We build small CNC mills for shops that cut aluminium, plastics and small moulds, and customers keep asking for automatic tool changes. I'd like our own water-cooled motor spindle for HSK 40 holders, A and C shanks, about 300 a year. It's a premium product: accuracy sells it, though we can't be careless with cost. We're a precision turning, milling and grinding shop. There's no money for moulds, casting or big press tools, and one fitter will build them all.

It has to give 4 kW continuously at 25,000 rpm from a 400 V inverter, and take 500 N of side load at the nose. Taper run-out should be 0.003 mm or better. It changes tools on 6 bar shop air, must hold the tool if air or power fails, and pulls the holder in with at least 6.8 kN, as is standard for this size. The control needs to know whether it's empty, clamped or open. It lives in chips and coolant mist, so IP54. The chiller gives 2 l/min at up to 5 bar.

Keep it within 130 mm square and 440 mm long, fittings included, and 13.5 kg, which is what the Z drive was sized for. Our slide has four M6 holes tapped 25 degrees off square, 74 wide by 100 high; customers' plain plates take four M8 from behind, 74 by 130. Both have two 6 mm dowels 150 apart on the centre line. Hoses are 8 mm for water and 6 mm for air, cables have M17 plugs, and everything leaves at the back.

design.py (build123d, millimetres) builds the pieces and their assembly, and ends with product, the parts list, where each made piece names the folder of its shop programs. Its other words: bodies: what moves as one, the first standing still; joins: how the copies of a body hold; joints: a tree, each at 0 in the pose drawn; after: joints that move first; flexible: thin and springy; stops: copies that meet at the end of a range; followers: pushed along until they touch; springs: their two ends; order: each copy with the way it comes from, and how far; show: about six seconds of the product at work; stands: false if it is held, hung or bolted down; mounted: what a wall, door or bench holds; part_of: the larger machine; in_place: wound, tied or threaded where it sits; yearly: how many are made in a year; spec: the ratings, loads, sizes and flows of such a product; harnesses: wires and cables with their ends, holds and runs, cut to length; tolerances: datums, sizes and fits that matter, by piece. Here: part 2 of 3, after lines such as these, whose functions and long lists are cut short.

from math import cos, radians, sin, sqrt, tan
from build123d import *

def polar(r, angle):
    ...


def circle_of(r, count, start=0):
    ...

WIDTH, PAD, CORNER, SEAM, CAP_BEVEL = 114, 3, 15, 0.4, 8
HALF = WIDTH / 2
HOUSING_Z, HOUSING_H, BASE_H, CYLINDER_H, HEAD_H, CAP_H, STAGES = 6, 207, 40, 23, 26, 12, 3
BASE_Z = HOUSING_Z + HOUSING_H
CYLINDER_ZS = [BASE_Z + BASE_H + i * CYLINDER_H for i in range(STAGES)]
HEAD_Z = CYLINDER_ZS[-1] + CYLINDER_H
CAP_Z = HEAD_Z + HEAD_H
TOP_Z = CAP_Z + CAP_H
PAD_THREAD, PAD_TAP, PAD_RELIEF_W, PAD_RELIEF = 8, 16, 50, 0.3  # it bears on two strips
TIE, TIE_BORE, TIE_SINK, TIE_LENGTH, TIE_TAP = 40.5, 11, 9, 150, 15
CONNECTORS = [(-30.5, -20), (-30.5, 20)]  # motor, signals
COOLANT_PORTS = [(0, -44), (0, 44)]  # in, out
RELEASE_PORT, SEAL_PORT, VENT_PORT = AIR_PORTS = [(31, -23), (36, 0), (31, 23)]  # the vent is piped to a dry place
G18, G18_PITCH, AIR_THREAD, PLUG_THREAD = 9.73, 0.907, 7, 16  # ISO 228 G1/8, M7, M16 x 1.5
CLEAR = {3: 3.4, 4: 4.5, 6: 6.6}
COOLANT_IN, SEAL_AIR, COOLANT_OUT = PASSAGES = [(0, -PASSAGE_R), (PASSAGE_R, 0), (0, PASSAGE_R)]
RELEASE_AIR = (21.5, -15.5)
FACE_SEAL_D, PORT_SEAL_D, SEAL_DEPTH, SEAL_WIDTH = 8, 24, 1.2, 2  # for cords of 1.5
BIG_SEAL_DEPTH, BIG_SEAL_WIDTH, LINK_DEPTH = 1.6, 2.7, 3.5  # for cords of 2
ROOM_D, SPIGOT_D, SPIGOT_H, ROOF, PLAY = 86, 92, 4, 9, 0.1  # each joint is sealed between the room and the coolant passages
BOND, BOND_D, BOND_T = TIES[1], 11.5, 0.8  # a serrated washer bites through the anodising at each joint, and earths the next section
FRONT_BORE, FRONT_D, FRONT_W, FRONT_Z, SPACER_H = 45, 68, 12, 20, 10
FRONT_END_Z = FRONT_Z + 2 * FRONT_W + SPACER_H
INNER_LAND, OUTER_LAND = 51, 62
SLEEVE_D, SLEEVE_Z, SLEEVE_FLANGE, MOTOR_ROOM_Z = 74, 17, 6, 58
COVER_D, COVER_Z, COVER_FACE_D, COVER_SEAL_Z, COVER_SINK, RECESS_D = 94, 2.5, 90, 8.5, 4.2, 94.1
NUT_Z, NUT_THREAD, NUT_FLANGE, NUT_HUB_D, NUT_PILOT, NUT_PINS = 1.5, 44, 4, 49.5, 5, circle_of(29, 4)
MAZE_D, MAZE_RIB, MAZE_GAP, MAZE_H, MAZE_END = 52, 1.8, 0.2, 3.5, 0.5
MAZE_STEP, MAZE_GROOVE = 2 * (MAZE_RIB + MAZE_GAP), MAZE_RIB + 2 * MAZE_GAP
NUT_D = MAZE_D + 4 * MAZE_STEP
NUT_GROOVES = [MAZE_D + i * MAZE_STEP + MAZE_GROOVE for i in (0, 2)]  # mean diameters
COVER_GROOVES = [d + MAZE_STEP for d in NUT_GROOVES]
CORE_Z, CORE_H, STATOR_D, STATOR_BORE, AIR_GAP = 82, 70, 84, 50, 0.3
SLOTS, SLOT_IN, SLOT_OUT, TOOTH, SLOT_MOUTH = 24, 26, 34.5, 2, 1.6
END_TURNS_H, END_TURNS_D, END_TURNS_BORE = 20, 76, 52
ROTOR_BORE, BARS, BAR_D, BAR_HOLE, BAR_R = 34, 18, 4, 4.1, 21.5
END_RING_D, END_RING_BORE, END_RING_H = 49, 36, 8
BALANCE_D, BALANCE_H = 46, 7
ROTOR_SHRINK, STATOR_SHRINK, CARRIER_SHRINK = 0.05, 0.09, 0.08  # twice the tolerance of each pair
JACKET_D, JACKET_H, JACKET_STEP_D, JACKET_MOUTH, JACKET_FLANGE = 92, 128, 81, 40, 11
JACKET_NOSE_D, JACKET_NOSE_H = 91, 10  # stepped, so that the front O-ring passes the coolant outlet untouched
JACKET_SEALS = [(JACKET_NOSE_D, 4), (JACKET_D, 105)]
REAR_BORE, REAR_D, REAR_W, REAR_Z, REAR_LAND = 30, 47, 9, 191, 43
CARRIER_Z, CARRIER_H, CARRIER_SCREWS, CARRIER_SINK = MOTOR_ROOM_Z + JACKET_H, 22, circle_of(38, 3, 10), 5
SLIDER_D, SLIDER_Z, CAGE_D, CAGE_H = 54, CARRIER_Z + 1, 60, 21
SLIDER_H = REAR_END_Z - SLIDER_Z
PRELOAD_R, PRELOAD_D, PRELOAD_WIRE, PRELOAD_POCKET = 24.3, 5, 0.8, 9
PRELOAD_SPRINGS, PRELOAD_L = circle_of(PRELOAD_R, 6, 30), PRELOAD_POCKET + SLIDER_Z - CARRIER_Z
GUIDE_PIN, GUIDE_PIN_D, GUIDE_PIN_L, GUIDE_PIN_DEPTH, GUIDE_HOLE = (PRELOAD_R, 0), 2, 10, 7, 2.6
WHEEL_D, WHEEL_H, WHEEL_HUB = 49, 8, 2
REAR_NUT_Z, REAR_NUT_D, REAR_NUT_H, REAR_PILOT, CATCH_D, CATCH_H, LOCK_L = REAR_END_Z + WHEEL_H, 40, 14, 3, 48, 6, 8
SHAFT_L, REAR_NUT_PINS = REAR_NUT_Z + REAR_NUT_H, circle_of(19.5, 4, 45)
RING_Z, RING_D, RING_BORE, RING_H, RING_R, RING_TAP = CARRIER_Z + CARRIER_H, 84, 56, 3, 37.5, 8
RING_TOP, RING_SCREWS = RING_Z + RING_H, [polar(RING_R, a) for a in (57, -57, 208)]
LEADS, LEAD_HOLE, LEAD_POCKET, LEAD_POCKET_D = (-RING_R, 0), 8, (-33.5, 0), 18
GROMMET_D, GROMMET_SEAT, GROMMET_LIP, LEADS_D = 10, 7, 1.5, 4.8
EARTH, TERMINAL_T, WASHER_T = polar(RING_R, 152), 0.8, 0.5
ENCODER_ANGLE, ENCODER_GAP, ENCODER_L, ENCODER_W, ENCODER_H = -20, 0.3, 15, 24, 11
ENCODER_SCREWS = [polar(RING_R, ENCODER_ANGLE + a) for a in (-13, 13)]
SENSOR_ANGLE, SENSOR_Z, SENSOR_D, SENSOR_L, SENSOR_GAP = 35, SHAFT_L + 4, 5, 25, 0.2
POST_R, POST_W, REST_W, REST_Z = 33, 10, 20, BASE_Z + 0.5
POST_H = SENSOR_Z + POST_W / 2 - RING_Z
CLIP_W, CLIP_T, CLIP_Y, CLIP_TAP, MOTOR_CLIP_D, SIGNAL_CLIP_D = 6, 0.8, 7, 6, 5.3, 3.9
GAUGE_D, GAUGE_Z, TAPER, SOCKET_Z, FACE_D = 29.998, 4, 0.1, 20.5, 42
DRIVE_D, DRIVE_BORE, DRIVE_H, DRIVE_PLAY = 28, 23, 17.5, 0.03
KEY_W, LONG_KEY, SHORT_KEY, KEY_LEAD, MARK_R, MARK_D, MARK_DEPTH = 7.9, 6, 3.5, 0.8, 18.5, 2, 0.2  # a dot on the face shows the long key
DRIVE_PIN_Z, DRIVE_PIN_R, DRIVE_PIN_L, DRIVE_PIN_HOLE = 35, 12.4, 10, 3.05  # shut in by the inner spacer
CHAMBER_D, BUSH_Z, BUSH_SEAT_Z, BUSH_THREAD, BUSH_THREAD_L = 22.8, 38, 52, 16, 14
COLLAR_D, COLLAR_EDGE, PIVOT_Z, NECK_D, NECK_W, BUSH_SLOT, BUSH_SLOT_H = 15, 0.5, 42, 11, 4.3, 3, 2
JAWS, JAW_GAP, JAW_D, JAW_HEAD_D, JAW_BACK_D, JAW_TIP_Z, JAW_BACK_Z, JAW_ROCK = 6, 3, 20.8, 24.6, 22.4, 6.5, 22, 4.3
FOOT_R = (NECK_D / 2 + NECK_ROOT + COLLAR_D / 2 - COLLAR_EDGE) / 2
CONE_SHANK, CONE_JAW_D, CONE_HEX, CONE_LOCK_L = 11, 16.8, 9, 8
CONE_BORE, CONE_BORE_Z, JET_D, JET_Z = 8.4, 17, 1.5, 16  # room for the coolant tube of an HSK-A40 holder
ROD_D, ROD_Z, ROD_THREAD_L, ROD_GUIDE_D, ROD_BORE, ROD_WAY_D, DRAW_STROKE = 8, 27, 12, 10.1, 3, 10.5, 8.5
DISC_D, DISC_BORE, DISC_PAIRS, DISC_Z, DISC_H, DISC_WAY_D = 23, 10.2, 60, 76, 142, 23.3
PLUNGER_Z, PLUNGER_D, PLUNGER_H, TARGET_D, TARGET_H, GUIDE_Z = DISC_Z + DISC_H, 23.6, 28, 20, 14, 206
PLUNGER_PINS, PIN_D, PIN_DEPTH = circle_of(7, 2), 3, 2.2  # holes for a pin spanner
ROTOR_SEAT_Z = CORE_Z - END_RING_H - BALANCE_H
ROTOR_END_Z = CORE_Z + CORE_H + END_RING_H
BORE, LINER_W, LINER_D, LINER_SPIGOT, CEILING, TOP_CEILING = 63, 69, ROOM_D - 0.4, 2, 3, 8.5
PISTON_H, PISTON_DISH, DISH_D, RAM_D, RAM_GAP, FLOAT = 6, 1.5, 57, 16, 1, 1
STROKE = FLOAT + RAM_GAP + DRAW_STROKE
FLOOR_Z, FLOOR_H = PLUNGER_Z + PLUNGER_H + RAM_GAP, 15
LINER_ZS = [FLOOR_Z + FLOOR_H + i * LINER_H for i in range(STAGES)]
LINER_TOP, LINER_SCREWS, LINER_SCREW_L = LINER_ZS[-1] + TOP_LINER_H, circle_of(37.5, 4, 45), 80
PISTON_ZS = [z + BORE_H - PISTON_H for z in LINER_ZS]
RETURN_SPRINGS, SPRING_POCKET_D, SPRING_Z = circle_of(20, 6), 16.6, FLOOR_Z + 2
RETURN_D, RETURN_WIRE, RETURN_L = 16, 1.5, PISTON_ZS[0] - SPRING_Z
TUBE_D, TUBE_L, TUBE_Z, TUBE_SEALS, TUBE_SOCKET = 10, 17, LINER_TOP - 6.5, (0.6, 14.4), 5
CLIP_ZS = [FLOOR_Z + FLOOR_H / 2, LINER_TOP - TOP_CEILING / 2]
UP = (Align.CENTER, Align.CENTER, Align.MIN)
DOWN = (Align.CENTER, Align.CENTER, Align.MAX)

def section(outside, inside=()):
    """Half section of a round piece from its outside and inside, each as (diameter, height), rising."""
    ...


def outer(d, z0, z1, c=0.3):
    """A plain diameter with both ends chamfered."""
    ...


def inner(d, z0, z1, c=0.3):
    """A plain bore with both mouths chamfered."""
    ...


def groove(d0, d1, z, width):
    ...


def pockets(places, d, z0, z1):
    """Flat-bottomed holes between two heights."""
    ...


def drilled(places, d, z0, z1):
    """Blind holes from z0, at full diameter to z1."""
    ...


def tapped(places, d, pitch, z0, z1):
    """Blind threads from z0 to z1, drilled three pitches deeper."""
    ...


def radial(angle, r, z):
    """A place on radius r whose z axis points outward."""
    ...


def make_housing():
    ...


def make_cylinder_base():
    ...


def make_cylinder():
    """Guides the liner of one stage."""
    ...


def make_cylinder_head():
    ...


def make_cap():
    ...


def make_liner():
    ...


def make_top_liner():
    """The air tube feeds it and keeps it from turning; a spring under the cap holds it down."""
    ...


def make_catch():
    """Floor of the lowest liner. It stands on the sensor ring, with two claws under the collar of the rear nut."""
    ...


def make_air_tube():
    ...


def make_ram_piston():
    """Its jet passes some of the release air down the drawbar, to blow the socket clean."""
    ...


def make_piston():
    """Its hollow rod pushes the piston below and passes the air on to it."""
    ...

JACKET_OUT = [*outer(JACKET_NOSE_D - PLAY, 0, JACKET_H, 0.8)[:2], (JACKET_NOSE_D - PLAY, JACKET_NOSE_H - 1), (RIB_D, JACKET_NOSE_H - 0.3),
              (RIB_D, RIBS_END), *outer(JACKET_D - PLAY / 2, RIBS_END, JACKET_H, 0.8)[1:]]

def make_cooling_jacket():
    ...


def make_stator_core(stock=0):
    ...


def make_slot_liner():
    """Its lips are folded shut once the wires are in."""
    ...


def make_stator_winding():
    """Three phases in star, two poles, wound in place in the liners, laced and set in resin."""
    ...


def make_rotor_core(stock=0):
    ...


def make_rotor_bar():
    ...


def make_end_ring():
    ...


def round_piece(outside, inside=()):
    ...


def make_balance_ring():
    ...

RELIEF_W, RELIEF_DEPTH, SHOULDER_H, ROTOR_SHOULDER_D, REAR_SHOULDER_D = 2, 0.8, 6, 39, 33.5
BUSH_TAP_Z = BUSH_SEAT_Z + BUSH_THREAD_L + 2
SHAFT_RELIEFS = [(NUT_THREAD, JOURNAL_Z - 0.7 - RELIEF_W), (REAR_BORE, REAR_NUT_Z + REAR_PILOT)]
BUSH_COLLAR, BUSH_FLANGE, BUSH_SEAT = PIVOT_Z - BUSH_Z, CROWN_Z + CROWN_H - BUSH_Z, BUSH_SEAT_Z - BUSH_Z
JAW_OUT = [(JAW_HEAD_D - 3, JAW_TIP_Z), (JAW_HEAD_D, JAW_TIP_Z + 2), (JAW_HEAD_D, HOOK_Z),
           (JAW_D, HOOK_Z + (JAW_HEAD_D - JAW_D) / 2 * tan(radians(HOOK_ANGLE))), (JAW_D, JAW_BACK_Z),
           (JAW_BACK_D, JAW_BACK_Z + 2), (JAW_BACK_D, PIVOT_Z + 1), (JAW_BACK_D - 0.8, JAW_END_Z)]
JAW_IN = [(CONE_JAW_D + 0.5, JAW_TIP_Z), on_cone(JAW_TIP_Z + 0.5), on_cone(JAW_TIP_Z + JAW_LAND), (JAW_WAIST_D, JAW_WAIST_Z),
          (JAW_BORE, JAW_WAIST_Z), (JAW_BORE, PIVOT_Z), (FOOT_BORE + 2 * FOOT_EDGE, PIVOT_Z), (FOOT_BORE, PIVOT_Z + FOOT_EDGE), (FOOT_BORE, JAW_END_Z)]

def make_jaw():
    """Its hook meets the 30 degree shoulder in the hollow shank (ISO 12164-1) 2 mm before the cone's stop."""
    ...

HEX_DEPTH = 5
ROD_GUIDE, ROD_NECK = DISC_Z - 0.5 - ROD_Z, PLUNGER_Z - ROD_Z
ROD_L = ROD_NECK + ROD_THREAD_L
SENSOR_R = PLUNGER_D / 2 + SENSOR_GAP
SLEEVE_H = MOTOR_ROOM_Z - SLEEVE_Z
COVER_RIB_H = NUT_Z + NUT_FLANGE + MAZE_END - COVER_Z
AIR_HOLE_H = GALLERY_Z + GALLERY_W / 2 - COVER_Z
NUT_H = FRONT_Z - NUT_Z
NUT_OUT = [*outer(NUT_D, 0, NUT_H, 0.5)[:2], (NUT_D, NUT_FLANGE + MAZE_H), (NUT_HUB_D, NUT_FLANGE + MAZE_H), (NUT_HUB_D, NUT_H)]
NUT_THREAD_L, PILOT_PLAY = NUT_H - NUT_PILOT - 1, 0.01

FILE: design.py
NUT_IN = [*inner(NUT_THREAD, 0, NUT_H)[:2], (NUT_THREAD, NUT_THREAD_L), (FRONT_BORE + PILOT_PLAY, NUT_THREAD_L), *inner(FRONT_BORE + PILOT_PLAY, 0, NUT_H)[2:]]


def make_labyrinth_nut():
    """Centred on the journal, it preloads the front bearings; its ribs run between those of the cover."""
    with BuildPart() as part:
        revolve(section(NUT_OUT, NUT_IN), Axis.Z)
        for d in NUT_GROOVES:
            groove(d - MAZE_GROOVE, d + MAZE_GROOVE, NUT_FLANGE, MAZE_H)
        drilled(NUT_PINS, PIN_D, 0, PIN_DEPTH)
    return part.part


CARRIER_OUT, CARRIER_IN = outer(JACKET_D + CARRIER_SHRINK, 0, CARRIER_H, 0.5), inner(CAGE_D, 0, CARRIER_H, 0.5)
LIP_ROOM_D, LIP_ROOM_H = GROMMET_D + 0.5, GROMMET_LIP + 0.5


def make_rear_carrier():
    """Shrunk into the housing, and freed again by heat. It holds the jacket; the cage's balls are chosen for its bore as shrunk."""
    with BuildPart() as part:
        revolve(section(CARRIER_OUT, CARRIER_IN), Axis.Z)
        pockets(CARRIER_SCREWS, CLEAR[4], 0, CARRIER_H)
        pockets(CARRIER_SCREWS, 8, CARRIER_H - CARRIER_SINK, CARRIER_H)
        tapped(RING_SCREWS + ENCODER_SCREWS, 3, 0.5, CARRIER_H, CARRIER_H - RING_TAP)
        tapped([EARTH], 4, 0.7, CARRIER_H, CARRIER_H - RING_TAP)
        with Locations(LEADS):
            add(round_piece([*inner(LEAD_HOLE, 0, CARRIER_H, 0.8)[:2], (LEAD_HOLE, CARRIER_H)]), mode=Mode.SUBTRACT)
        pockets([LEADS], LIP_ROOM_D, CARRIER_H - LIP_ROOM_H, CARRIER_H)
    return part.part


SLIDER_OUT = outer(SLIDER_D, 0, SLIDER_H, 0.4)
SLIDER_IN = [(REAR_LAND, 0), (REAR_LAND, REAR_Z - SLIDER_Z), (REAR_D, REAR_Z - SLIDER_Z), *inner(REAR_D, 0, SLIDER_H, 0.5)[2:]]


def make_sliding_sleeve():
    with BuildPart() as part:
        revolve(section(SLIDER_OUT, SLIDER_IN), Axis.Z)
        drilled([GUIDE_PIN], GUIDE_PIN_D + 0.3, 0, GUIDE_HOLE)
    return part.part


RING_OUT = [*outer(RING_D, 0, RING_H), (2 * POST_R + 2, RING_H), (2 * POST_R + 2, POST_H)]
RING_IN = [(RING_BORE, 0), (RING_BORE, POST_H)]


def make_sensor_ring():
    """Shuts the ball cage in, and carries the encoder's head, the clamp sensor on a post, and the release cylinder on two rests."""
    with BuildPart() as part:
        with BuildSketch(Plane.XY.rotated((0, 0, SENSOR_ANGLE))):
            Rectangle(POST_R, POST_W, align=(Align.MIN, Align.CENTER))
        extrude(amount=POST_H)
        Box(REST_W, RING_D, REST_Z - RING_Z, align=UP)
        Cylinder(RING_D, RING_H, align=UP)
        revolve(section(RING_OUT, RING_IN), Axis.Z, mode=Mode.INTERSECT)
        pockets(RING_SCREWS + ENCODER_SCREWS, CLEAR[3], 0, RING_H)
        pockets([EARTH], CLEAR[4], 0, RING_H)
        pockets([LEADS], GROMMET_SEAT, 0, RING_H)
        with Locations(radial(SENSOR_ANGLE, POST_R, SENSOR_Z - RING_Z)):
            Cylinder(SENSOR_D / 2, POST_R, align=DOWN, mode=Mode.SUBTRACT)
    return part.part


LOCK_H, REAR_THREAD_H = REAR_NUT_H - CATCH_H / 2, REAR_PILOT + RELIEF_W
REAR_NUT_OUT = [*outer(REAR_NUT_D, 0, REAR_NUT_H)[:2], (REAR_NUT_D, REAR_NUT_H - CATCH_H), *outer(CATCH_D, REAR_NUT_H - CATCH_H, REAR_NUT_H)]
REAR_NUT_IN = [*inner(REAR_BORE + PILOT_PLAY, 0, REAR_NUT_H)[:2], (REAR_BORE + PILOT_PLAY, REAR_THREAD_H), (REAR_BORE, REAR_THREAD_H + 0.5), *inner(REAR_BORE, 0, REAR_NUT_H)[2:]]


def make_rear_nut():
    """Centred on the journal, it clamps bearings and encoder wheel; the claws of the release cylinder pull on its collar."""
    with BuildPart() as part:
        revolve(section(REAR_NUT_OUT, REAR_NUT_IN), Axis.Z)
        drilled(REAR_NUT_PINS, PIN_D, REAR_NUT_H, REAR_NUT_H - PIN_DEPTH)
        with Locations(radial(0, 0, LOCK_H)):
            Cylinder(2, CATCH_D + 1, mode=Mode.SUBTRACT)
    return part.part


def tube(d, bore, length):
    return round_piece([(d, 0), (d, length)], [(bore, 0), (bore, length)])


def make_preload_spring():
    return tube(PRELOAD_D, PRELOAD_D - 2 * PRELOAD_WIRE, PRELOAD_L)


def make_return_spring():
    return tube(RETURN_D, RETURN_D - 2 * RETURN_WIRE, RETURN_L)


# Bought parts
def make_bearing(bore, d, width):
    land, rim = bore + 0.3 * (d - bore), d - 0.3 * (d - bore)
    return tube(land, bore, width), round_piece(outer(d, 0, width), [(rim, 0), (rim, 0.5), (land, 0.5), (land, width - 0.5), (rim, width - 0.5), (rim, width)])


def make_disc_springs():
    heights = [DISC_H * i / DISC_PAIRS for i in range(DISC_PAIRS + 1)]
    return round_piece([(DISC_D - 0.8 * (0 < i < DISC_PAIRS and i % 2), z) for i, z in enumerate(heights)], [(DISC_BORE, 0), (DISC_BORE, DISC_H)])


def make_o_ring(bore, cord):
    with BuildPart() as part:
        Torus((bore + cord) / 2, cord / 2)
    return part.part


def make_screw(d, length):
    head, key = {3: (5.5, 2.5), 4: (7, 3), 6: (10, 5)}[d]
    with BuildPart() as part:
        revolve(section([(0.8 * d, -length), (d, 0.1 * d - length), (d, 0), (head, 0), (head, 0.9 * d), (head - 0.2 * d, d)]), Axis.Z)
        with BuildSketch(Plane.XY.offset(d)):
            RegularPolygon(key / 2, 6, major_radius=False)
        extrude(amount=-0.55 * d, mode=Mode.SUBTRACT)
    return part.part


def make_set_screw(d, length, socket):
    with BuildPart() as part:
        revolve(section([(0.8 * d, -length), (d, 0.1 * d - length), (d, 0)]), Axis.Z)
        with BuildSketch():
            RegularPolygon(d / 4, 6, major_radius=False)
        extrude(amount=-socket, mode=Mode.SUBTRACT)
    return part.part


def make_sensor_nut():
    with BuildPart() as part:
        with BuildSketch():
            RegularPolygon(4, 6, major_radius=False)
            Circle(SENSOR_D / 2, mode=Mode.SUBTRACT)
        extrude(amount=2.7)
    return part.part


def make_encoder_wheel():
    hub = REAR_SHOULDER_D + 1
    return round_piece([(hub, 0), (hub, WHEEL_HUB), (WHEEL_D, WHEEL_HUB), (WHEEL_D, WHEEL_H)], inner(REAR_BORE, 0, WHEEL_H))


def make_encoder_head():
    with BuildPart() as part:
        with Locations(Rot(0, 0, ENCODER_ANGLE) * Pos((WHEEL_D + ENCODER_L) / 2 + ENCODER_GAP, 0)):
            Box(ENCODER_L, ENCODER_W, ENCODER_H, align=UP)
        pockets(ENCODER_SCREWS, CLEAR[3], 0, ENCODER_H)
    return part.part


def make_grommet():
    low, high = -GROMMET_LIP, RING_H + GROMMET_LIP
    return round_piece([(GROMMET_D, low), (GROMMET_D, 0), (GROMMET_SEAT, 0), (GROMMET_SEAT, RING_H), (GROMMET_D, RING_H), (GROMMET_D, high)], [(LEADS_D, low), (LEADS_D, high)])


def make_clip(d):
    """P-clip on the face x = 0."""
    with BuildPart() as part:
        with BuildSketch():
            with Locations((CLIP_T + d / 2, 0)):
                Circle(d / 2 + CLIP_T)
            Rectangle(2 * CLIP_T, CLIP_Y + 3.5, align=Align.MIN)
            with Locations((CLIP_T + d / 2, 0)):
                Circle(d / 2, mode=Mode.SUBTRACT)
        extrude(amount=CLIP_W / 2, both=True)
        with Locations(Pos(0, CLIP_Y) * Rot(0, 90, 0)):
            Cylinder(CLEAR[3] / 2, 4 * CLIP_T, mode=Mode.SUBTRACT)
    return part.part


PLUG_TAIL = 10


def make_connector(poles):
    """M17 x 1 receptacle."""
    with BuildPart() as part:
        revolve(section([(PLUG_THREAD, -PLUG_TAIL), (PLUG_THREAD, 0), (17, 0), (17, 9.5), (18.5, 10), (18.5, 10.8), (17, 11), (18.5, 11.2), (18.5, 12),
                         (17, 12.5), (17, 18.5), (15.5, 18.5), (15.5, 22.5), (14.5, 23)]), Axis.Z)
        with BuildSketch():
            RegularPolygon(10.5, 12)
        extrude(amount=7)
        pockets([(0, 0)], 13, 12, 23)
        with Locations(*[(x, y, 12) for x, y in (circle_of(4.3, 8) + [(0, 0)] if poles == 9 else circle_of(4.8, 11) + circle_of(2.2, 6))]):
            Cylinder(0.5 if poles == 9 else 0.3, 7, align=UP)
    return part.part


def make_coolant_fitting():
    return (round_piece([(G18, -6), (G18, 0), (14, 0), (14, 13.5), (13, 14), (11.6, 14), (11.6, 18)],
                        [(5, -6), (5, 3), (8, 3), (8, 11), (11, 11), (11, 12), (10, 12), (10, 18)]),
            round_piece([(11, 11), (11, 12), (10, 12), (10, 19), *outer(14, 19, 21)], [(8, 11), (8, 21)]))


def make_air_fitting():
    return (round_piece([(AIR_THREAD, -5.5), (AIR_THREAD, 0), (10, 0), (10, 9.5), (9.4, 10)],
                        [(4, -5.5), (4, -2), (6, -2), (6, 6), (8.6, 6), (8.6, 7), (7.6, 7), (7.6, 10)]),
            round_piece([(8.6, 6), (8.6, 7), (7.6, 7), (7.6, 10.5), *outer(10, 10.5, 12)], [(6, 6), (6, 12)]))


def copies(name, count, first=1):
    return [f"{name}-{i}" for i in range(first, first + count)]


def thread(male, d, pitch, z0, z1):
    return {"male": male, "d": d, "pitch": pitch, "from": [0, 0, z0], "to": [0, 0, z1]}


def made(folder, material, finish, **more):
    return {"folder": folder, "material": material, "finish": finish, **more}


def put(*names, way=1, travel=60):
    return {"put": list(names), "from": [0, 0, way], "travel": travel}


def fit(*names):
    """Rings that are stretched or squeezed into their grooves."""
    return {"put": list(names), "in_place": "opened"}


ALU, CASE, ALLOY, LAMINATION = "aluminium 6061-T6", "case-hardening steel 16MnCr5", "alloy steel 42CrMo4", "electrical steel M270-35A"
NITRIDING, COPPER = "nitriding steel 31CrMoV9", "copper ETP"
DARK = "#34353b anodised aluminium"
JAW_ANGLES = [360 * i / JAWS for i in range(JAWS)]
JOINT_ZS = [BASE_Z, *CYLINDER_ZS, HEAD_Z]
FACE_SEALS = [(x, y, z + SEAL_DEPTH / 2 * (1 if z == BASE_Z else -1)) for z in JOINT_ZS for x, y in PASSAGES]
SPIGOT_SEAL_ZS = [z + SPIGOT_H / 2 * (-1 if z == BASE_Z else 1) for z in JOINT_ZS]
JACKET_SEAL_ZS = [MOTOR_ROOM_Z + h + BIG_SEAL_WIDTH / 2 for _, h in JACKET_SEALS]
PTC_R, PTC_ANGLE, PTC_Z = (END_TURNS_D + END_TURNS_BORE) / 4, 192, CORE_Z + CORE_H + END_TURNS_H


def at(r, angle, z):
    return [*polar(r, angle), z]


def lead(copy, place, out, angle, pitch):
    return {"on": copy, "by": "lead", "at": place, "out": out, "row": at(1, angle + 90, 0), "pitch": pitch}


def cups(copy, place, pins):
    """Solder cups under a connector."""
    x, y = place
    return {"on": copy, "by": "solder", "at": [x, y, TOP_Z - PLUG_TAIL], "out": [0, 0, -1], "fitted_in_place": True,
            "pins": {pin: [x + u, y + v, TOP_Z - PLUG_TAIL] for pin, (u, v) in zip(pins, circle_of(3.5, len(pins)))}}


def inline(kind, mate, place, way, row):
    """Half of a plug pair in the head's window."""
    return {"by": kind, "at": place, "out": way, "row": row, "mates": mate, "fitted_in_place": True, "after": "@cap"}


def clips(name, x):
    return {f"clip{i}": {"by": f"{name}-{i}", "at": [x, 0, z], "along": [0, 0, 1]} for i, z in enumerate(CLIP_ZS, 1)}


PHASES = [(net, f"1 mm2 PTFE 600 V {colour}", 8.4) for net, colour in zip("UVW", ("brown", "black", "grey"))]
MOTOR_NETS = [*PHASES, ("PE", "1 mm2 PTFE 600 V green-yellow", 0), *[(f"PTC{i}", "AWG26 PTFE 600 V white", 0.01) for i in (1, 2)]]
MOTOR_PINS = ["1", "2", "3", "PE", "A", "B"]
SIGNAL_NETS = [(net, f"AWG28 PTFE {colour}", 0.1) for net, colour in (
    ("+5V", "red"), ("GND", "violet"), ("A+", "white"), ("A-", "brown"), ("B+", "pink"), ("B-", "grey"), ("Z+", "yellow"), ("Z-", "green"),
    ("+24V", "orange"), ("0V", "blue"), ("STROKE", "black"))]
MOTOR_PAIR, SIGNAL_PAIR = [-19, -2, LINER_TOP + 8], [-4, 17, LINER_TOP + 8]
MOTOR_WIRING = {
    "name": "Motor", "after": "@release cylinder",
    "ends": {"coil": lead("Stator winding-1", at(PTC_R + 2, 178, PTC_Z), [0, 0, 1], 180, 2),
             "ptc": lead("Winding PTC-1", at(PTC_R, PTC_ANGLE, PTC_Z + 2), [0, 0, 1], PTC_ANGLE, 1.1),
             "earth": {"on": "Earth screw-1", "by": "ring M4", "at": [*EARTH, RING_TOP], "out": at(1, 270, 0), "row": [0, 0, 1], "after": "Earth screw-1"},
             "pair": inline("Mini-Fit 2x3", "Motor tail.pair", MOTOR_PAIR, [0, 1, 0], [1, 0, 0])},
    "holds": {"pocket": {"at": [*LEADS, CARRIER_Z - 1], "along": [0, 0, 1]},
              "grommet": {"by": "Grommet-1", "at": [*LEADS, RING_Z + RING_H / 2], "along": [0, 0, 1]},
              "room": {"at": [*LEADS, SHAFT_L], "along": [0, 0, 1]},
              **clips("Motor clip", -LINER_W / 2 - CLIP_T - MOTOR_CLIP_D / 2)},
    "runs": [["coil", 14, "pocket"], ["ptc", 16, "pocket"], ["earth", 26, "room"],
             {"via": ["pocket", 25, "grommet", 22, "room", 27, "clip1", 75, "clip2"], "cover": "sleeve"}, ["clip2", 46, [-34, 12, LINER_TOP + 9], [-26, 19, LINER_TOP + 8], "pair"]],
    "wires": [[net, start, f"pair.{i}", size, amps] for i, ((net, size, amps), start) in
              enumerate(zip(MOTOR_NETS, ("coil.1", "coil.2", "coil.3", "earth.1", "ptc.1", "ptc.2")), 1)]}
SIGNAL_WIRING = {
    "name": "Sensors", "after": "@release cylinder",
    "ends": {"encoder": lead("Encoder head-1", at(30, ENCODER_ANGLE, RING_TOP + ENCODER_H), [0, 0, 1], ENCODER_ANGLE, 0.9),
             "sensor": lead("Sensor-1", at(SENSOR_R + SENSOR_L, SENSOR_ANGLE, SENSOR_Z), at(1, SENSOR_ANGLE, 0), SENSOR_ANGLE, 1),
             "pair": inline("DF11 2x6", "Sensor tail.pair", SIGNAL_PAIR, [1, 0, 0], [0, 1, 0])},
    "holds": {"room": {"at": [RING_R, 0, FLOOR_Z - 6], "along": [0, 0, 1]}, **clips("Signal clip", LINER_W / 2 + CLIP_T + SIGNAL_CLIP_D / 2)},
    "runs": [["encoder", 31, "room"], ["sensor", 28, "room"], {"via": ["room", 14, "clip1", 75, "clip2"], "cover": "braid"}, ["clip2", 55, [24, 9, LINER_TOP + 3], "pair"]],
    "wires": [[net, f"encoder.{i}" if i <= 8 else f"sensor.{i - 8}", f"pair.{i}", size, amps] for i, (net, size, amps) in enumerate(SIGNAL_NETS, 1)]}
MOTOR_TAIL = {
    "name": "Motor tail", "after": "Motor connector-1",
    "ends": {"pair": inline("Mini-Fit 2x3", "Motor.pair", MOTOR_PAIR, [0, -1, 0], [1, 0, 0]), "plug": cups("Motor connector-1", CONNECTORS[0], MOTOR_PINS)},
    "runs": [["pair", 50, [-12, -22, LINER_TOP + 4], [-5, -20, LINER_TOP + 8], [-14, -23, LINER_TOP + 12], "plug"]],
    "wires": [[net, f"pair.{i}", f"plug.{pin}", size, amps] for i, ((net, size, amps), pin) in enumerate(zip(MOTOR_NETS, MOTOR_PINS), 1)]}
SIGNAL_TAIL = {
    "name": "Sensor tail", "after": "Signal connector-1",
    "ends": {"pair": inline("DF11 2x6", "Sensors.pair", SIGNAL_PAIR, [-1, 0, 0], [0, 1, 0]),
             "plug": cups("Signal connector-1", CONNECTORS[1], [str(pin) for pin in range(1, len(SIGNAL_NETS) + 1)])},
    "runs": [["pair", 50, [-15, 23, LINER_TOP + 4], [-8, 24, LINER_TOP + 10], [-18, 24, LINER_TOP + 13], "plug"]],
    "wires": [[net, f"pair.{i}", f"plug.{i}", size, amps] for i, (net, size, amps) in enumerate(SIGNAL_NETS, 1)]}

product = {
    "name": "Liquid-cooled CNC motor spindle HSK 40",
    "yearly": 300,
    "stands": False, "mounted": ["Housing-1"], "part_of": "CNC milling machine",
    "pieces": {
        "Housing": made("housing", ALU, DARK),
        "Cylinder base": made("cylinder_base", ALU, DARK),
        "Cylinder": made("cylinder", ALU, DARK),
        "Cylinder head": made("cylinder_head", ALU, DARK),
        "Cap": made("cap", ALU, "#cfcac2 anodised aluminium"),
        "Catch": made("catch", ALU, "hard anodised aluminium"),
        "Liner": made("liner", ALU, "hard anodised aluminium"),
        "Top liner": made("top_liner", ALU, "hard anodised aluminium"),
        "Air tube": made("air_tube", ALU, "anodised aluminium"),
        "Ram piston": made("ram_piston", ALU, "hard anodised aluminium"),
        "Piston": made("piston", ALU, "hard anodised aluminium"),
        "Return spring": made("return_spring", "spring steel", "steel"),
        "Cooling jacket": made("cooling_jacket", ALU, "anodised aluminium"),
        "Stator core": made("stator_core", LAMINATION, "steel"),
        "Slot liner": made("slot_liner", "aramid paper", "#e6dcc0 paper"),
        "Stator winding": made("stator_winding", "copper winding", "copper"),
        "Rotor core": made("rotor_core", LAMINATION, "steel"),
        "Rotor bar": made("rotor_bar", COPPER, "copper"),
        "End ring": made("end_ring", COPPER, "copper"),
        "Balance ring": made("balance_ring", ALLOY, "steel"),
        "Shaft": made("shaft", NITRIDING, "steel", threads=[
            thread(True, NUT_THREAD, 1, 0, SHAFT_RELIEFS[0][1]), thread(True, REAR_BORE, 1, SHAFT_RELIEFS[1][1] + RELIEF_W, SHAFT_L),
            thread(False, BUSH_THREAD, 1, BUSH_SEAT_Z, BUSH_TAP_Z)]),
        "Drive ring": made("drive_ring", CASE, "steel"),
        "Gripper bush": made("gripper_bush", ALLOY, "steel", threads=[thread(True, BUSH_THREAD, 1, BUSH_SEAT + RELIEF_W, BUSH_SEAT + BUSH_THREAD_L)]),
        "Jaw spacer": made("jaw_spacer", ALLOY, "steel"),
        "Jaw": made("jaw", ALLOY, "steel"),
        "Draw cone": made("draw_cone", CASE, "steel", threads=[thread(False, ROD_D, 1.25, CONE_BORE_Z, BUSH_Z)]),
        "Drawbar": made("drawbar", ALLOY, "steel", threads=[thread(True, ROD_D, 1.25, 0, ROD_THREAD_L + 2), thread(True, ROD_D, 1.25, ROD_NECK + RELIEF_W, ROD_L)]),
        "Drawbar cap": made("drawbar_cap", ALLOY, "steel", threads=[thread(False, ROD_D, 1.25, 0, ROD_THREAD_L + 2)]),
        "Front sleeve": made("front_sleeve", ALLOY, "steel"),
        "Inner spacer": made("inner_spacer", ALLOY, "steel"),
        "Outer spacer": made("outer_spacer", ALLOY, "steel"),
        "Front cover": made("front_cover", ALU, "#1c1b1a anodised aluminium"),
        "Labyrinth nut": made("labyrinth_nut", ALLOY, "blackened steel", threads=[thread(False, NUT_THREAD, 1, 0, NUT_THREAD_L)]),
        "Rear carrier": made("rear_carrier", CASE, "steel"),
        "Sliding sleeve": made("sliding_sleeve", CASE, "steel"),
        "Preload spring": made("preload_spring", "spring steel", "steel"),
        "Sensor ring": made("sensor_ring", ALU, "aluminium"),
        "Rear nut": made("rear_nut", ALLOY, "blackened steel", threads=[thread(False, REAR_BORE, 1, REAR_THREAD_H, REAR_NUT_H)]),
        **{f"{end} bearing {ring} ring": {"bought": f"angular contact spindle bearing {size}, hybrid, P4, greased", "material": "bearing steel 100Cr6", "finish": "steel"}
           for end, size in (("Front", "71909 45x68x12, 25 degrees, of a matched DB pair with light preload"), ("Rear", "71906 30x47x9, 15 degrees, of a matched DT pair"))
           for ring in ("inner", "outer")},
        "Ball cage": {"bought": "ball cage 54x60x21, brass, with 3 mm balls graded for 0.004 of preload, greased", "material": "brass C360", "finish": "brass", "grams": 50},
        "Disc spring stack": {"bought": "120 disc springs DIN 2093 23x10.2x1 (1.7 high), greased, in 60 nested pairs with two 1 mm guide washers, free length 164, "
                                        "2000 N fitted, 2140 N with a tool, 2570 N released", "material": "spring steel", "finish": "blackened steel", "grams": 320},
        "Garter spring": {"bought": "garter spring 1.5 x 16, stainless", "material": "stainless spring steel 301", "finish": "steel", "flexible": True},
        **{name: {"bought": f"ORING {size}", "material": "rubber FKM"} for name, size in (
            ("Jacket nose O-ring FKM", "87.5x2"), ("Jacket O-ring FKM", "88.5x2"), ("Cover O-ring FKM", "91.5x1.5"), ("Passage O-ring FKM", "5x1.5"),
            ("Port O-ring FKM", "21x1.5"), ("Window O-ring FKM", "63x1.5"), ("Spigot O-ring FKM", "89x1.5"), ("Rod O-ring FKM", "15.5x1.5"),
            ("Piston O-ring FKM", "59.5x2"), ("Tube O-ring FKM", "7.5x1.5"))},
        "Tie screw": {"bought": f"ISO4762 M6x{TIE_LENGTH}"},
        "Bonding washer": {"bought": "serrated lock washer DIN 6798 A6.4, stainless", "material": "stainless spring steel 301", "finish": "steel"},  # pressed flat
        "Liner screw, thread lock": {"bought": f"ISO4762 M4x{LINER_SCREW_L}"},
        "Cover screw, thread lock": {"bought": "ISO4762 M4x25"},
        "Carrier screw, thread lock": {"bought": "ISO4762 M4x25"},
        "Ring screw, thread lock": {"bought": "ISO4762 M3x10"},
        "Encoder screw, thread lock": {"bought": "ISO4762 M3x20"},
        "Clip screw, thread lock": {"bought": "ISO4762 M3x6"},
        "Earth screw": {"bought": "ISO4762 M4x10"},
        "Earth spring washer": {"bought": "DIN137 M4"},
        "Lock screw": {"bought": f"set screw M4x{LOCK_L} with brass pad", "material": "bolt steel 23MnB4", "finish": "blackened steel", "threads": [thread(True, 4, 0.7, -LOCK_L, 0)]},
        "Cone lock screw": {"bought": f"hollow lock screw M8x{CONE_LOCK_L}, hexagon through", "material": "bolt steel 23MnB4", "finish": "blackened steel",
                            "threads": [thread(True, ROD_D, 1.25, -CONE_LOCK_L, 0)]},
        "Sensor nut": {"bought": "ISO4035 M5x0.5"},
        "Guide pin": {"bought": f"ISO2338 {GUIDE_PIN_D}x{GUIDE_PIN_L}"},
        "Drive pin": {"bought": f"ISO2338 3x{DRIVE_PIN_L}"},
        "Grommet": {"bought": "grommet 5 x 7 x 10 for a 3 mm wall", "material": "rubber CR", "finish": "black rubber"},
        "Motor clip": {"bought": "P-clip 5, nylon", "material": "PA6", "finish": "black plastic"},
        "Signal clip": {"bought": "P-clip 4, nylon", "material": "PA6", "finish": "black plastic"},
        "Encoder wheel": {"bought": "encoder target wheel, module 0.5, 96 teeth and index, bore 30, balanced", "material": "steel C45", "finish": "steel"},
        "Encoder head": {"bought": "magnetic gear encoder head, 5 V, sine, cosine and index, with leads", "material": "aluminium 6061-T6", "finish": "aluminium", "grams": 12},
        "Winding PTC": {"bought": "PTC thermistor 130 C, DIN 44081, with leads", "finish": "black plastic"},
        "Sensor": {"bought": "analogue inductive sensor M5x0.5, 0 to 10 V over 0 to 2 mm, 24 V, with leads", "material": "stainless steel 303", "finish": "steel", "grams": 4,
                   "threads": [thread(True, SENSOR_D, 0.5, 0, SENSOR_L)]},
        **{name: {"bought": f"M17 receptacle, {rating}", "material": "zinc", "finish": "#7d827f nickel", "grams": 25, "threads": [thread(True, PLUG_THREAD, 1.5, -PLUG_TAIL, 0)]}
           for name, rating in (("Motor connector", "9 poles, 630 V 14 A, PE bonded to the shell"), ("Signal connector", "17 poles, 60 V 3 A"))},
        "Coolant fitting": {"bought": "push-in fitting G1/8, 8 mm tube, with seal", "material": "brass CW617N", "finish": "nickel", "threads": [thread(True, G18, G18_PITCH, -6, 0)]},
        "Coolant release ring": {"bought": "push-in fitting G1/8, 8 mm tube, with seal", "material": "acetal (POM)", "finish": "#45a8d8 plastic"},
        "Air fitting": {"bought": "push-in fitting M7, 6 mm tube, with seal", "material": "brass CW617N", "finish": "nickel", "threads": [thread(True, AIR_THREAD, 1, -5.5, 0)]},
        "Air release ring": {"bought": "push-in fitting M7, 6 mm tube, with seal", "material": "acetal (POM)", "finish": "#45a8d8 plastic"},
    },
    "bodies": {
        "frame": ["Housing-1"],  # the sliding sleeve and what it carries float a few tenths on the preload springs
        "shaft": ["Shaft-1", "Rotor core-1", *copies("Rotor bar", BARS), *copies("End ring", 2), *copies("Balance ring", 2), "Drive ring-1", *copies("Drive pin", 2),
                  "Gripper bush-1", "Jaw spacer-1", "Garter spring-1", "Inner spacer-1", "Labyrinth nut-1", "Encoder wheel-1", "Rear nut-1", *copies("Lock screw", 2),
                  *copies("Front bearing inner ring", 2), *copies("Rear bearing inner ring", 2), "Disc spring stack-1"],
        "drawbar": ["Drawbar-1", "Draw cone-1", "Cone lock screw-1", "Drawbar cap-1"],
        "liners": ["Catch-1", *copies("Liner", 2), "Top liner-1", *copies("Liner screw, thread lock", 4), *copies("Rod O-ring FKM", 2), "Air tube-1", *copies("Tube O-ring FKM", 2),
                   *copies("Motor clip", 2), *copies("Signal clip", 2), *copies("Clip screw, thread lock", 4)],
        "pistons": ["Ram piston-1", *copies("Piston", 2), *copies("Piston O-ring FKM", STAGES)],
        **{f"jaw {i}": [f"Jaw-{i}"] for i in range(1, JAWS + 1)},
    },
    "joins": [["Stator core-1", "Cooling jacket-1", "press"], ["Rear carrier-1", "Housing-1", "press"],  # shrunk
              *[[c, "Shaft-1", "press"] for c in ("Rotor core-1", *copies("Balance ring", 2))],  # shrunk
              *[[liner, c, "glue"] for liner in copies("Slot liner", SLOTS) for c in ("Stator core-1", "Stator winding-1")],  # impregnating resin
              ["Winding PTC-1", "Stator winding-1", "glue"],  # laced and set in resin
              *[[bar, ring, "braze"] for bar in copies("Rotor bar", BARS) for ring in copies("End ring", 2)],
              ["Guide pin-1", "Cooling jacket-1", "press"],  # m6 in a blind H7 hole, and shut in by the sliding sleeve
              ["Jaw spacer-1", "Gripper bush-1", "glue"], ["Drive ring-1", "Shaft-1", "glue"],  # retaining compound
              ["Labyrinth nut-1", "Shaft-1", "glue"], ["Gripper bush-1", "Shaft-1", "glue"], ["Drawbar cap-1", "Drawbar-1", "glue"]],  # thread lock
    "joints": [
        {"name": "spin", "type": "hinge", "on": "frame", "moves": "shaft", "at": [0, 0, FRONT_Z], "axis": [0, 0, -1]},
        {"name": "catch", "type": "slide", "on": "frame", "moves": "liners", "at": [0, 0, LINER_ZS[1]], "axis": [0, 0, 1], "range": [0, FLOAT]},
        {"name": "release", "type": "slide", "on": "liners", "moves": "pistons", "at": [0, 0, PISTON_ZS[0]], "axis": [0, 0, -1], "range": [0, STROKE], "after": {"catch": FLOAT}},
        {"name": "draw", "type": "slide", "on": "shaft", "moves": "drawbar", "at": [0, 0, PLUNGER_Z], "axis": [0, 0, -1], "range": [0, DRAW_STROKE]},
        # A jaw has no pin: it rocks on its hook, and the garter spring closes it
        *[{"name": f"jaw {i}", "type": "hinge", "on": "shaft", "moves": f"jaw {i}", "at": [*polar(COLLAR_D / 2 - COLLAR_EDGE, a), PIVOT_Z], "axis": [*polar(1, a + 90), 0], "range": [0, JAW_ROCK]}
          for i, a in enumerate(JAW_ANGLES, 1)],
    ],
    "stops": [{"joint": "catch", "at": 0, "between": ["Catch-1", "Sensor ring-1"]}, {"joint": "catch", "at": FLOAT, "between": ["Catch-1", "Rear nut-1"]},
              {"joint": "release", "at": 0, "between": ["Ram piston-1", "Liner-1"]}, {"joint": "release", "at": STROKE, "between": ["Ram piston-1", "Catch-1"]},
              {"joint": "draw", "at": 0, "between": ["Draw cone-1", "Gripper bush-1"]}],
    "followers": [{"joint": "draw", "between": ["Drawbar cap-1", "Ram piston-1"], "toward": -1},
                  *[{"joint": f"jaw {i}", "between": [f"Jaw-{i}", "Draw cone-1"], "toward": 1} for i in range(1, JAWS + 1)]],
    "springs": [{"copy": "Disc spring stack-1", "from": ["shaft", [0, 0, DISC_Z]], "to": ["drawbar", [0, 0, PLUNGER_Z]]},
                *[{"copy": f"Return spring-{i}", "from": ["liners", [x, y, SPRING_Z]], "to": ["pistons", [x, y, PISTON_ZS[0]]]} for i, (x, y) in enumerate(RETURN_SPRINGS, 1)],
                {"copy": "Return spring-7", "from": ["liners", [0, 0, TUBE_Z]], "to": ["frame", [0, 0, TUBE_Z + RETURN_L]]}],
    "order": [
        put("Housing-1"),
        {"group": "stator", "steps": [put("Stator core-1"), put(*copies("Slot liner", SLOTS), travel=80), {"put": ["Stator winding-1"], "in_place": "wound"}, put("Winding PTC-1"),
                                      put("Cooling jacket-1", travel=140), put("Guide pin-1"), fit("Jacket nose O-ring FKM-1", "Jacket O-ring FKM-1")]},
        put("@stator", travel=170), put("Rear carrier-1"), put(*copies("Carrier screw, thread lock", 3)),
        {"group": "rotor", "steps": [put("Rotor core-1"), put("End ring-1", way=-1), put("End ring-2"), put(*copies("Rotor bar", BARS), travel=100)]},
        {"group": "gripper", "steps": [put("Gripper bush-1"), put("Jaw spacer-1", way=-1),
                                       *[{"put": [f"Jaw-{i}"], "from": [*polar(1, a), 0], "travel": 25} for i, a in enumerate(JAW_ANGLES, 1)],
                                       fit("Garter spring-1")]},
        {"group": "drawbar", "steps": [put("Drawbar-1"), put("Drawbar cap-1"), put("Disc spring stack-1", way=-1, travel=200)]},
        {"group": "cone", "steps": [put("Draw cone-1"), put("Cone lock screw-1", way=-1)]},
        {"group": "cover", "steps": [put("Front cover-1"), fit("Cover O-ring FKM-1")]},
        # The shaft is balanced with drive ring and rotor on it, and trimmed at both nuts when it runs
        {"group": "shaft unit", "steps": [
            put("Shaft-1"), put("Drive ring-1", way=-1), *[{"put": [f"Drive pin-{i}"], "from": [way, 0, 0], "travel": 15} for i, way in ((1, 1), (2, -1))],
            put("Balance ring-1", travel=175), put("@rotor", travel=175), put("Balance ring-2", travel=80),
            put("Front sleeve-1", way=-1, travel=70), put("Front bearing inner ring-2", "Front bearing outer ring-2", way=-1),
            put("Inner spacer-1", "Outer spacer-1", way=-1), put("Front bearing inner ring-1", "Front bearing outer ring-1", way=-1),
            put("@cover", way=-1), put("Labyrinth nut-1", way=-1), put("@gripper", way=-1, travel=70),
            put("@drawbar", travel=220), put("@cone", way=-1)]},  # a press holds the disc springs down while the cone, in metal paste, is screwed on

        put("@shaft unit", way=-1, travel=260), put(*copies("Cover screw, thread lock", 6), way=-1),
        put(*copies("Preload spring", 6), travel=70), put("Ball cage-1", travel=70), put("Sliding sleeve-1", travel=70),
        *[put(f"Rear bearing inner ring-{i}", f"Rear bearing outer ring-{i}") for i in (1, 2)], put("Encoder wheel-1"),
        {"group": "rear nut", "steps": [put("Rear nut-1"), *[{"put": [f"Lock screw-{i}"], "from": [way, 0, 0], "travel": 12} for i, way in ((1, 1), (2, -1))]]},
        put("@rear nut"),
        {"group": "ring", "steps": [put("Sensor ring-1"), fit("Grommet-1")]},
        put("@ring"), put(*copies("Ring screw, thread lock", 3)), put("Earth spring washer-1"), put("Earth screw-1"),  # over the earth wire's ring
        put("Encoder head-1"), put(*copies("Encoder screw, thread lock", 2)),
        *[{"put": [name], "from": at(1, SENSOR_ANGLE, 0), "travel": 30} for name in ("Sensor-1", "Sensor nut-1")],
        *[{"group": f"piston {i}", "steps": [put(piston), fit(f"Piston O-ring FKM-{i}")]} for i, piston in enumerate(["Ram piston-1", *copies("Piston", 2)], 1)],
        *[{"group": f"liner {i}", "steps": [put(f"Liner-{i}"), fit(f"Rod O-ring FKM-{i}")]} for i in (1, 2)],
        {"group": "tube", "steps": [put("Air tube-1"), fit(*copies("Tube O-ring FKM", 2))]},
        # The release cylinder is built and leak-tested aside, and slid under the collar from the back.
        {"group": "release cylinder", "steps": [
            put("Catch-1"), put(*copies("Return spring", 6)), put("@piston 1"), put("@liner 1"), put("@piston 2"), put("@liner 2"), put("@piston 3"), put("Top liner-1"),
            put(*copies("Liner screw, thread lock", 4), travel=100), put("@tube"),
            *[{"put": names, "from": [way, 0, 0], "travel": 15} for way, clip, first in ((-1, "Motor clip", 1), (1, "Signal clip", 3))
              for names in (copies(clip, 2), copies("Clip screw, thread lock", 2, first))]]},
        {"put": ["@release cylinder"], "from": [-1, 0, 0], "travel": 110},
        {"group": "base", "steps": [put("Cylinder base-1"), fit(*copies("Passage O-ring FKM", 6), *copies("Spigot O-ring FKM", 2))]},
        put("Bonding washer-1"), put("@base", travel=150), put("Bonding washer-2"),
        *[step for i in range(1, STAGES + 1) for step in (
            {"group": f"cylinder {i}", "steps": [put(f"Cylinder-{i}"), fit(*copies("Passage O-ring FKM", 3, 3 * i + 4), f"Spigot O-ring FKM-{i + 2}")]},
            put(f"@cylinder {i}", travel=110), put(f"Bonding washer-{i + 2}"))],
        put("Cylinder head-1"), put(*copies("Port O-ring FKM", 5), "Window O-ring FKM-1", "Bonding washer-6", "Return spring-7"),
        {"group": "cap", "steps": [put("Cap-1"), put("Motor connector-1", "Signal connector-1"),
                                   *[put(f"{kind} fitting-{i}", f"{kind} release ring-{i}") for kind, n in (("Coolant", 2), ("Air", 3)) for i in range(1, n + 1)]]},
        put("@cap"), put(*copies("Tie screw", 4), travel=170),
    ],
    "tolerances": {
        "Housing": {"general": "ISO 2768-mK", "datums": [[COVER_D / 2 - 2, 0, SLEEVE_Z + SLEEVE_FLANGE], [SLEEVE_D / 2, 0, FRONT_END_Z], [-HALF, PAD_RELIEF_W, CORE_Z]],
                    "features": [{"at": [SLEEVE_D / 2, 0, FRONT_END_Z], "size": "H6", "ra": 0.8}, {"at": [JACKET_NOSE_D / 2, 0, MOTOR_ROOM_Z + 2], "size": "H7"},
                                 {"at": [JACKET_D / 2, 0, CARRIER_Z], "size": "H6", "position": 0.025, "ra": 0.8}]},  # all bores in one chucking; it tilts the shaft 0.3 minutes at most
        "Cooling jacket": {"features": [{"at": [JACKET_OUT[5][0] / 2, 0, JACKET_H - JACKET_FLANGE], "size": "h6"}, {"at": [JACKET_OUT[1][0] / 2, 0, 2], "size": "h7"},
                                        {"at": [STATOR_D / 2, 0, JACKET_H / 2], "size": "H6"}]},
        "Rotor core": {"features": [{"at": [ROTOR_BORE / 2, 0, CORE_H / 2], "size": "H5"}]},
        "Balance ring": {"features": [{"at": [ROTOR_BORE / 2, 0, BALANCE_H / 2], "size": "H5"}]},
        "Front sleeve": {"features": [{"at": [SLEEVE_D / 2, 0, SLEEVE_H / 2], "size": [-0.008, 0]},
                                      {"at": [FRONT_D / 2, 0, SLEEVE_H / 2], "size": [0, 0.008], "position": 0.006, "ra": 0.4}]},
        # The preload depends on the spacers' difference alone: they are lapped together, to the same length within 0.002.
        **{name: {"datums": [[land / 2, 0, 0]], "features": [{"at": [land / 2, 0, SPACER_H], "place": 0.005}]}
           for name, land in (("Inner spacer", INNER_LAND - 2), ("Outer spacer", OUTER_LAND + 2))},
        "Labyrinth nut": {"features": [{"at": [FRONT_BORE / 2, 0, NUT_H - 2], "size": "H5"}, {"at": [NUT_D / 2, 0, NUT_FLANGE], "size": "h8", "position": 0.03},
                                       *[{"at": [0, (d + side * MAZE_GROOVE) / 2, NUT_FLANGE + 1], "size": "JS9", "position": 0.04} for d in NUT_GROOVES for side in (-1, 1)]]},
        "Front cover": {"features": [{"at": [0, (d + side * MAZE_GROOVE) / 2, COVER_RIB_H + 1], "size": "JS9", "position": 0.04} for d in COVER_GROOVES for side in (-1, 1)]},
        "Rear carrier": {"features": [{"at": [CARRIER_OUT[1][0] / 2, 0, CARRIER_H / 2], "size": "h5"},
                                      {"at": [CAGE_D / 2, 0, CARRIER_H / 2], "size": "H5", "position": 0.008, "ra": 0.2}]},
        "Sliding sleeve": {"features": [{"at": [SLIDER_D / 2, 0, SLIDER_H / 2], "size": "h5", "ra": 0.2},
                                        {"at": [REAR_D / 2, 0, SLIDER_H / 2], "size": [0, 0.007], "position": 0.006, "ra": 0.4}]},
        # The taper's position is that on the loose shaft; its last pass, to size and 0.002 of run-out, is ground in the spindle's own bearings
        "Shaft": {"datums": [[FACE_D / 2 - 1, 0, 0], [0, FRONT_BORE / 2, FRONT_Z + FRONT_W]],
                  "features": [{"at": [0, FRONT_BORE / 2, FRONT_Z + FRONT_W], "size": "js5", "ra": 0.2},
                               {"at": [GAUGE_D / 2, 0, GAUGE_Z], "size": [-0.003, 0.003], "position": 0.012, "ra": 0.2},
                               {"at": [(ROTOR_BORE + ROTOR_SHRINK) / 2, 0, CORE_Z], "size": "h5"},
                               {"at": [0, DRIVE_D / 2, SOCKET_Z + DRIVE_H / 2], "size": "H6"},
                               {"at": [COLLAR_D / 2 + 2, 0, BUSH_SEAT_Z], "place": 0.04},
                               {"at": [REAR_BORE / 2, 0, REAR_Z + REAR_W], "size": "js5", "position": 0.012, "ra": 0.2}]},
        "Drive ring": {"features": [{"at": [0, (DRIVE_D - DRIVE_PLAY) / 2, DRIVE_H / 2], "size": "h6"},
                                    *[{"at": [DRIVE_BORE / 2 + 1, side * KEY_W / 2, -1], "place": 0.03} for side in (-1, 1)]]},
        # From the nose face to the jaws' hooks the chain holds 0.08, of the 0.24 that the cone can take up.
        "Gripper bush": {"datums": [[JAW_BACK_D / 2 - 1, 0, BUSH_SEAT]], "features": [{"at": [FOOT_R, 0, BUSH_COLLAR], "place": 0.02}]},
        # One dressed wheel grinds a jaw's hook and its flat tip, so the hook is gauged by the tip.
        "Jaw": {"datums": [[FOOT_R, 0, PIVOT_Z]], "features": [{"at": [(JAW_OUT[0][0] + JAW_IN[0][0]) / 4, 0, JAW_TIP_Z], "place": 0.02}]},
    },
    "harnesses": [MOTOR_WIRING, SIGNAL_WIRING, MOTOR_TAIL, SIGNAL_TAIL],
    "spec": {
        "size": [WIDTH, WIDTH, 383], "grams": 13300, "volts": 400, "watts": 4000, "rpm": 25000, "ip": 54,
        "mates": [["Shaft-1", "HSK-A40 spindle", [0, 0, 0], [0, 0, -1]], ["Coolant fitting-1", "push-in 8"], ["Air fitting-1", "push-in 6"]],
        "work": [{"drive": "release", "by": "fluid", "out": "draw", "travel": DRAW_STROKE, "newtons": 3400, "rated": 5300}],  # disc springs 2570, knock-out 800; the return springs take 430
        "loads": [{"on": "Shaft-1", "newtons": 500, "way": [1, 0, 0], "at": [0, 0, 0]}, {"joint": "spin", "newton_metres": 1.6},
                  {"in": "Liner-1", "bar": 6}, {"in": "Cooling jacket-1", "bar": 5}],
        "flows": [{"of": "water-glycol", "bar": 5, "in": [*COOLANT_PORTS[0], TOP_Z + 8], "out": [*COOLANT_PORTS[1], TOP_Z + 8], "bore": 2},
                  {"of": "air", "bar": 6, "in": [*RELEASE_PORT, TOP_Z + 4], "out": [15, 0, PISTON_ZS[0] + PISTON_H - PISTON_DISH / 2], "bore": 1},
                  {"of": "air", "bar": 6, "in": [*RELEASE_PORT, TOP_Z + 4], "out": [0, 0, -HEX_DEPTH], "open": {"catch": FLOAT, "release": STROKE}, "bore": 1.2},
                  {"of": "air", "bar": 0, "in": [*VENT_PORT, TOP_Z + 4], "out": [0, 28, PISTON_ZS[0] - STROKE / 2], "bore": 0.8},
                  {"of": "air", "bar": 0.5, "in": [*SEAL_PORT, TOP_Z + 4], "out": [MAZE_D / 2 + 2, 0, COVER_Z + AIR_HOLE_H], "bore": 2}],
    },
    "show": [{"move": {"spin": 1440}, "seconds": 3, "steady": True}, {"move": {"catch": FLOAT, "release": FLOAT + RAM_GAP}, "seconds": 0.4},
             {"move": {"release": STROKE}, "seconds": 1.2}, {"move": {"release": FLOAT + RAM_GAP}, "seconds": 1.2}, {"move": {"catch": 0, "release": 0}, "seconds": 0.4}],
}

if __name__ == "__main__":
    cylinder, piston, return_spring, balance_ring, jaw = make_cylinder(), make_piston(), make_return_spring(), make_balance_ring(), make_jaw()
    front_inner, front_outer = make_bearing(FRONT_BORE, FRONT_D, FRONT_W)
    rear_inner, rear_outer = make_bearing(REAR_BORE, REAR_D, REAR_W)
    coolant_body, coolant_ring = make_coolant_fitting()
    air_body, air_ring = make_air_fitting()
    liner, preload_spring, rotor_bar, end_ring, slot_liner = make_liner(), make_preload_spring(), make_rotor_bar(), make_end_ring(), make_slot_liner()
    tie_screw, liner_screw, screw_4x25 = make_screw(6, TIE_LENGTH), make_screw(4, LINER_SCREW_L), make_screw(4, 25)
    ring_screw, encoder_screw, clip_screw, lock_screw = make_screw(3, 10), make_screw(3, 20), make_screw(3, 6), make_set_screw(4, LOCK_L, 2.5)
    face_seal, port_seal, tube_seal = make_o_ring(5, 1.5), make_o_ring(21, 1.5), make_o_ring(7.5, 1.5)
    spigot_seal, rod_seal, piston_seal = make_o_ring(89, 1.5), make_o_ring(15.5, 1.5), make_o_ring(59.5, 2)
    drive_pin, bonding_washer = round_piece(outer(3, 0, DRIVE_PIN_L)), tube(11, 6.4, BOND_T)
    motor_clip, signal_clip = make_clip(MOTOR_CLIP_D), make_clip(SIGNAL_CLIP_D)
    front_zs, rear_zs = (FRONT_Z, FRONT_END_Z - FRONT_W), (REAR_Z, REAR_Z + REAR_W)
    assembly = Compound(children=[
        Pos(0, 0, 0) * make_housing(),  # Housing
        Pos(0, 0, BASE_Z) * make_cylinder_base(),  # Cylinder base
        *[Pos(0, 0, z) * cylinder for z in CYLINDER_ZS],  # Cylinder
        Pos(0, 0, HEAD_Z) * make_cylinder_head(),  # Cylinder head
        Pos(0, 0, CAP_Z) * make_cap(),  # Cap
        Pos(0, 0, 0) * make_catch(),  # Catch
        *[Pos(0, 0, z) * liner for z in LINER_ZS[:-1]],  # Liner
        Pos(0, 0, LINER_ZS[-1]) * make_top_liner(),  # Top liner
        Pos(*RELEASE_AIR, TUBE_Z) * make_air_tube(),  # Air tube
        Pos(0, 0, PISTON_ZS[0]) * make_ram_piston(),  # Ram piston
        *[Pos(0, 0, z) * piston for z in PISTON_ZS[1:]],  # Piston
        *[Pos(*place) * return_spring for place in [*[(x, y, SPRING_Z) for x, y in RETURN_SPRINGS], (0, 0, TUBE_Z)]],  # Return spring
        Pos(0, 0, MOTOR_ROOM_Z) * make_cooling_jacket(),  # Cooling jacket
        Pos(0, 0, CORE_Z) * make_stator_core(),  # Stator core
        *[Pos(0, 0, CORE_Z) * Rot(0, 0, 360 * i / SLOTS) * slot_liner for i in range(SLOTS)],  # Slot liner
        Pos(0, 0, CORE_Z) * make_stator_winding(),  # Stator winding
        Pos(0, 0, CORE_Z) * make_rotor_core(),  # Rotor core
        *[Pos(x, y, CORE_Z - END_RING_H) * rotor_bar for x, y in circle_of(BAR_R, BARS)],  # Rotor bar
        *[Pos(0, 0, z) * end_ring for z in (CORE_Z - END_RING_H, CORE_Z + CORE_H)],  # End ring
        *[Pos(0, 0, z) * balance_ring for z in (ROTOR_SEAT_Z, ROTOR_END_Z)],  # Balance ring
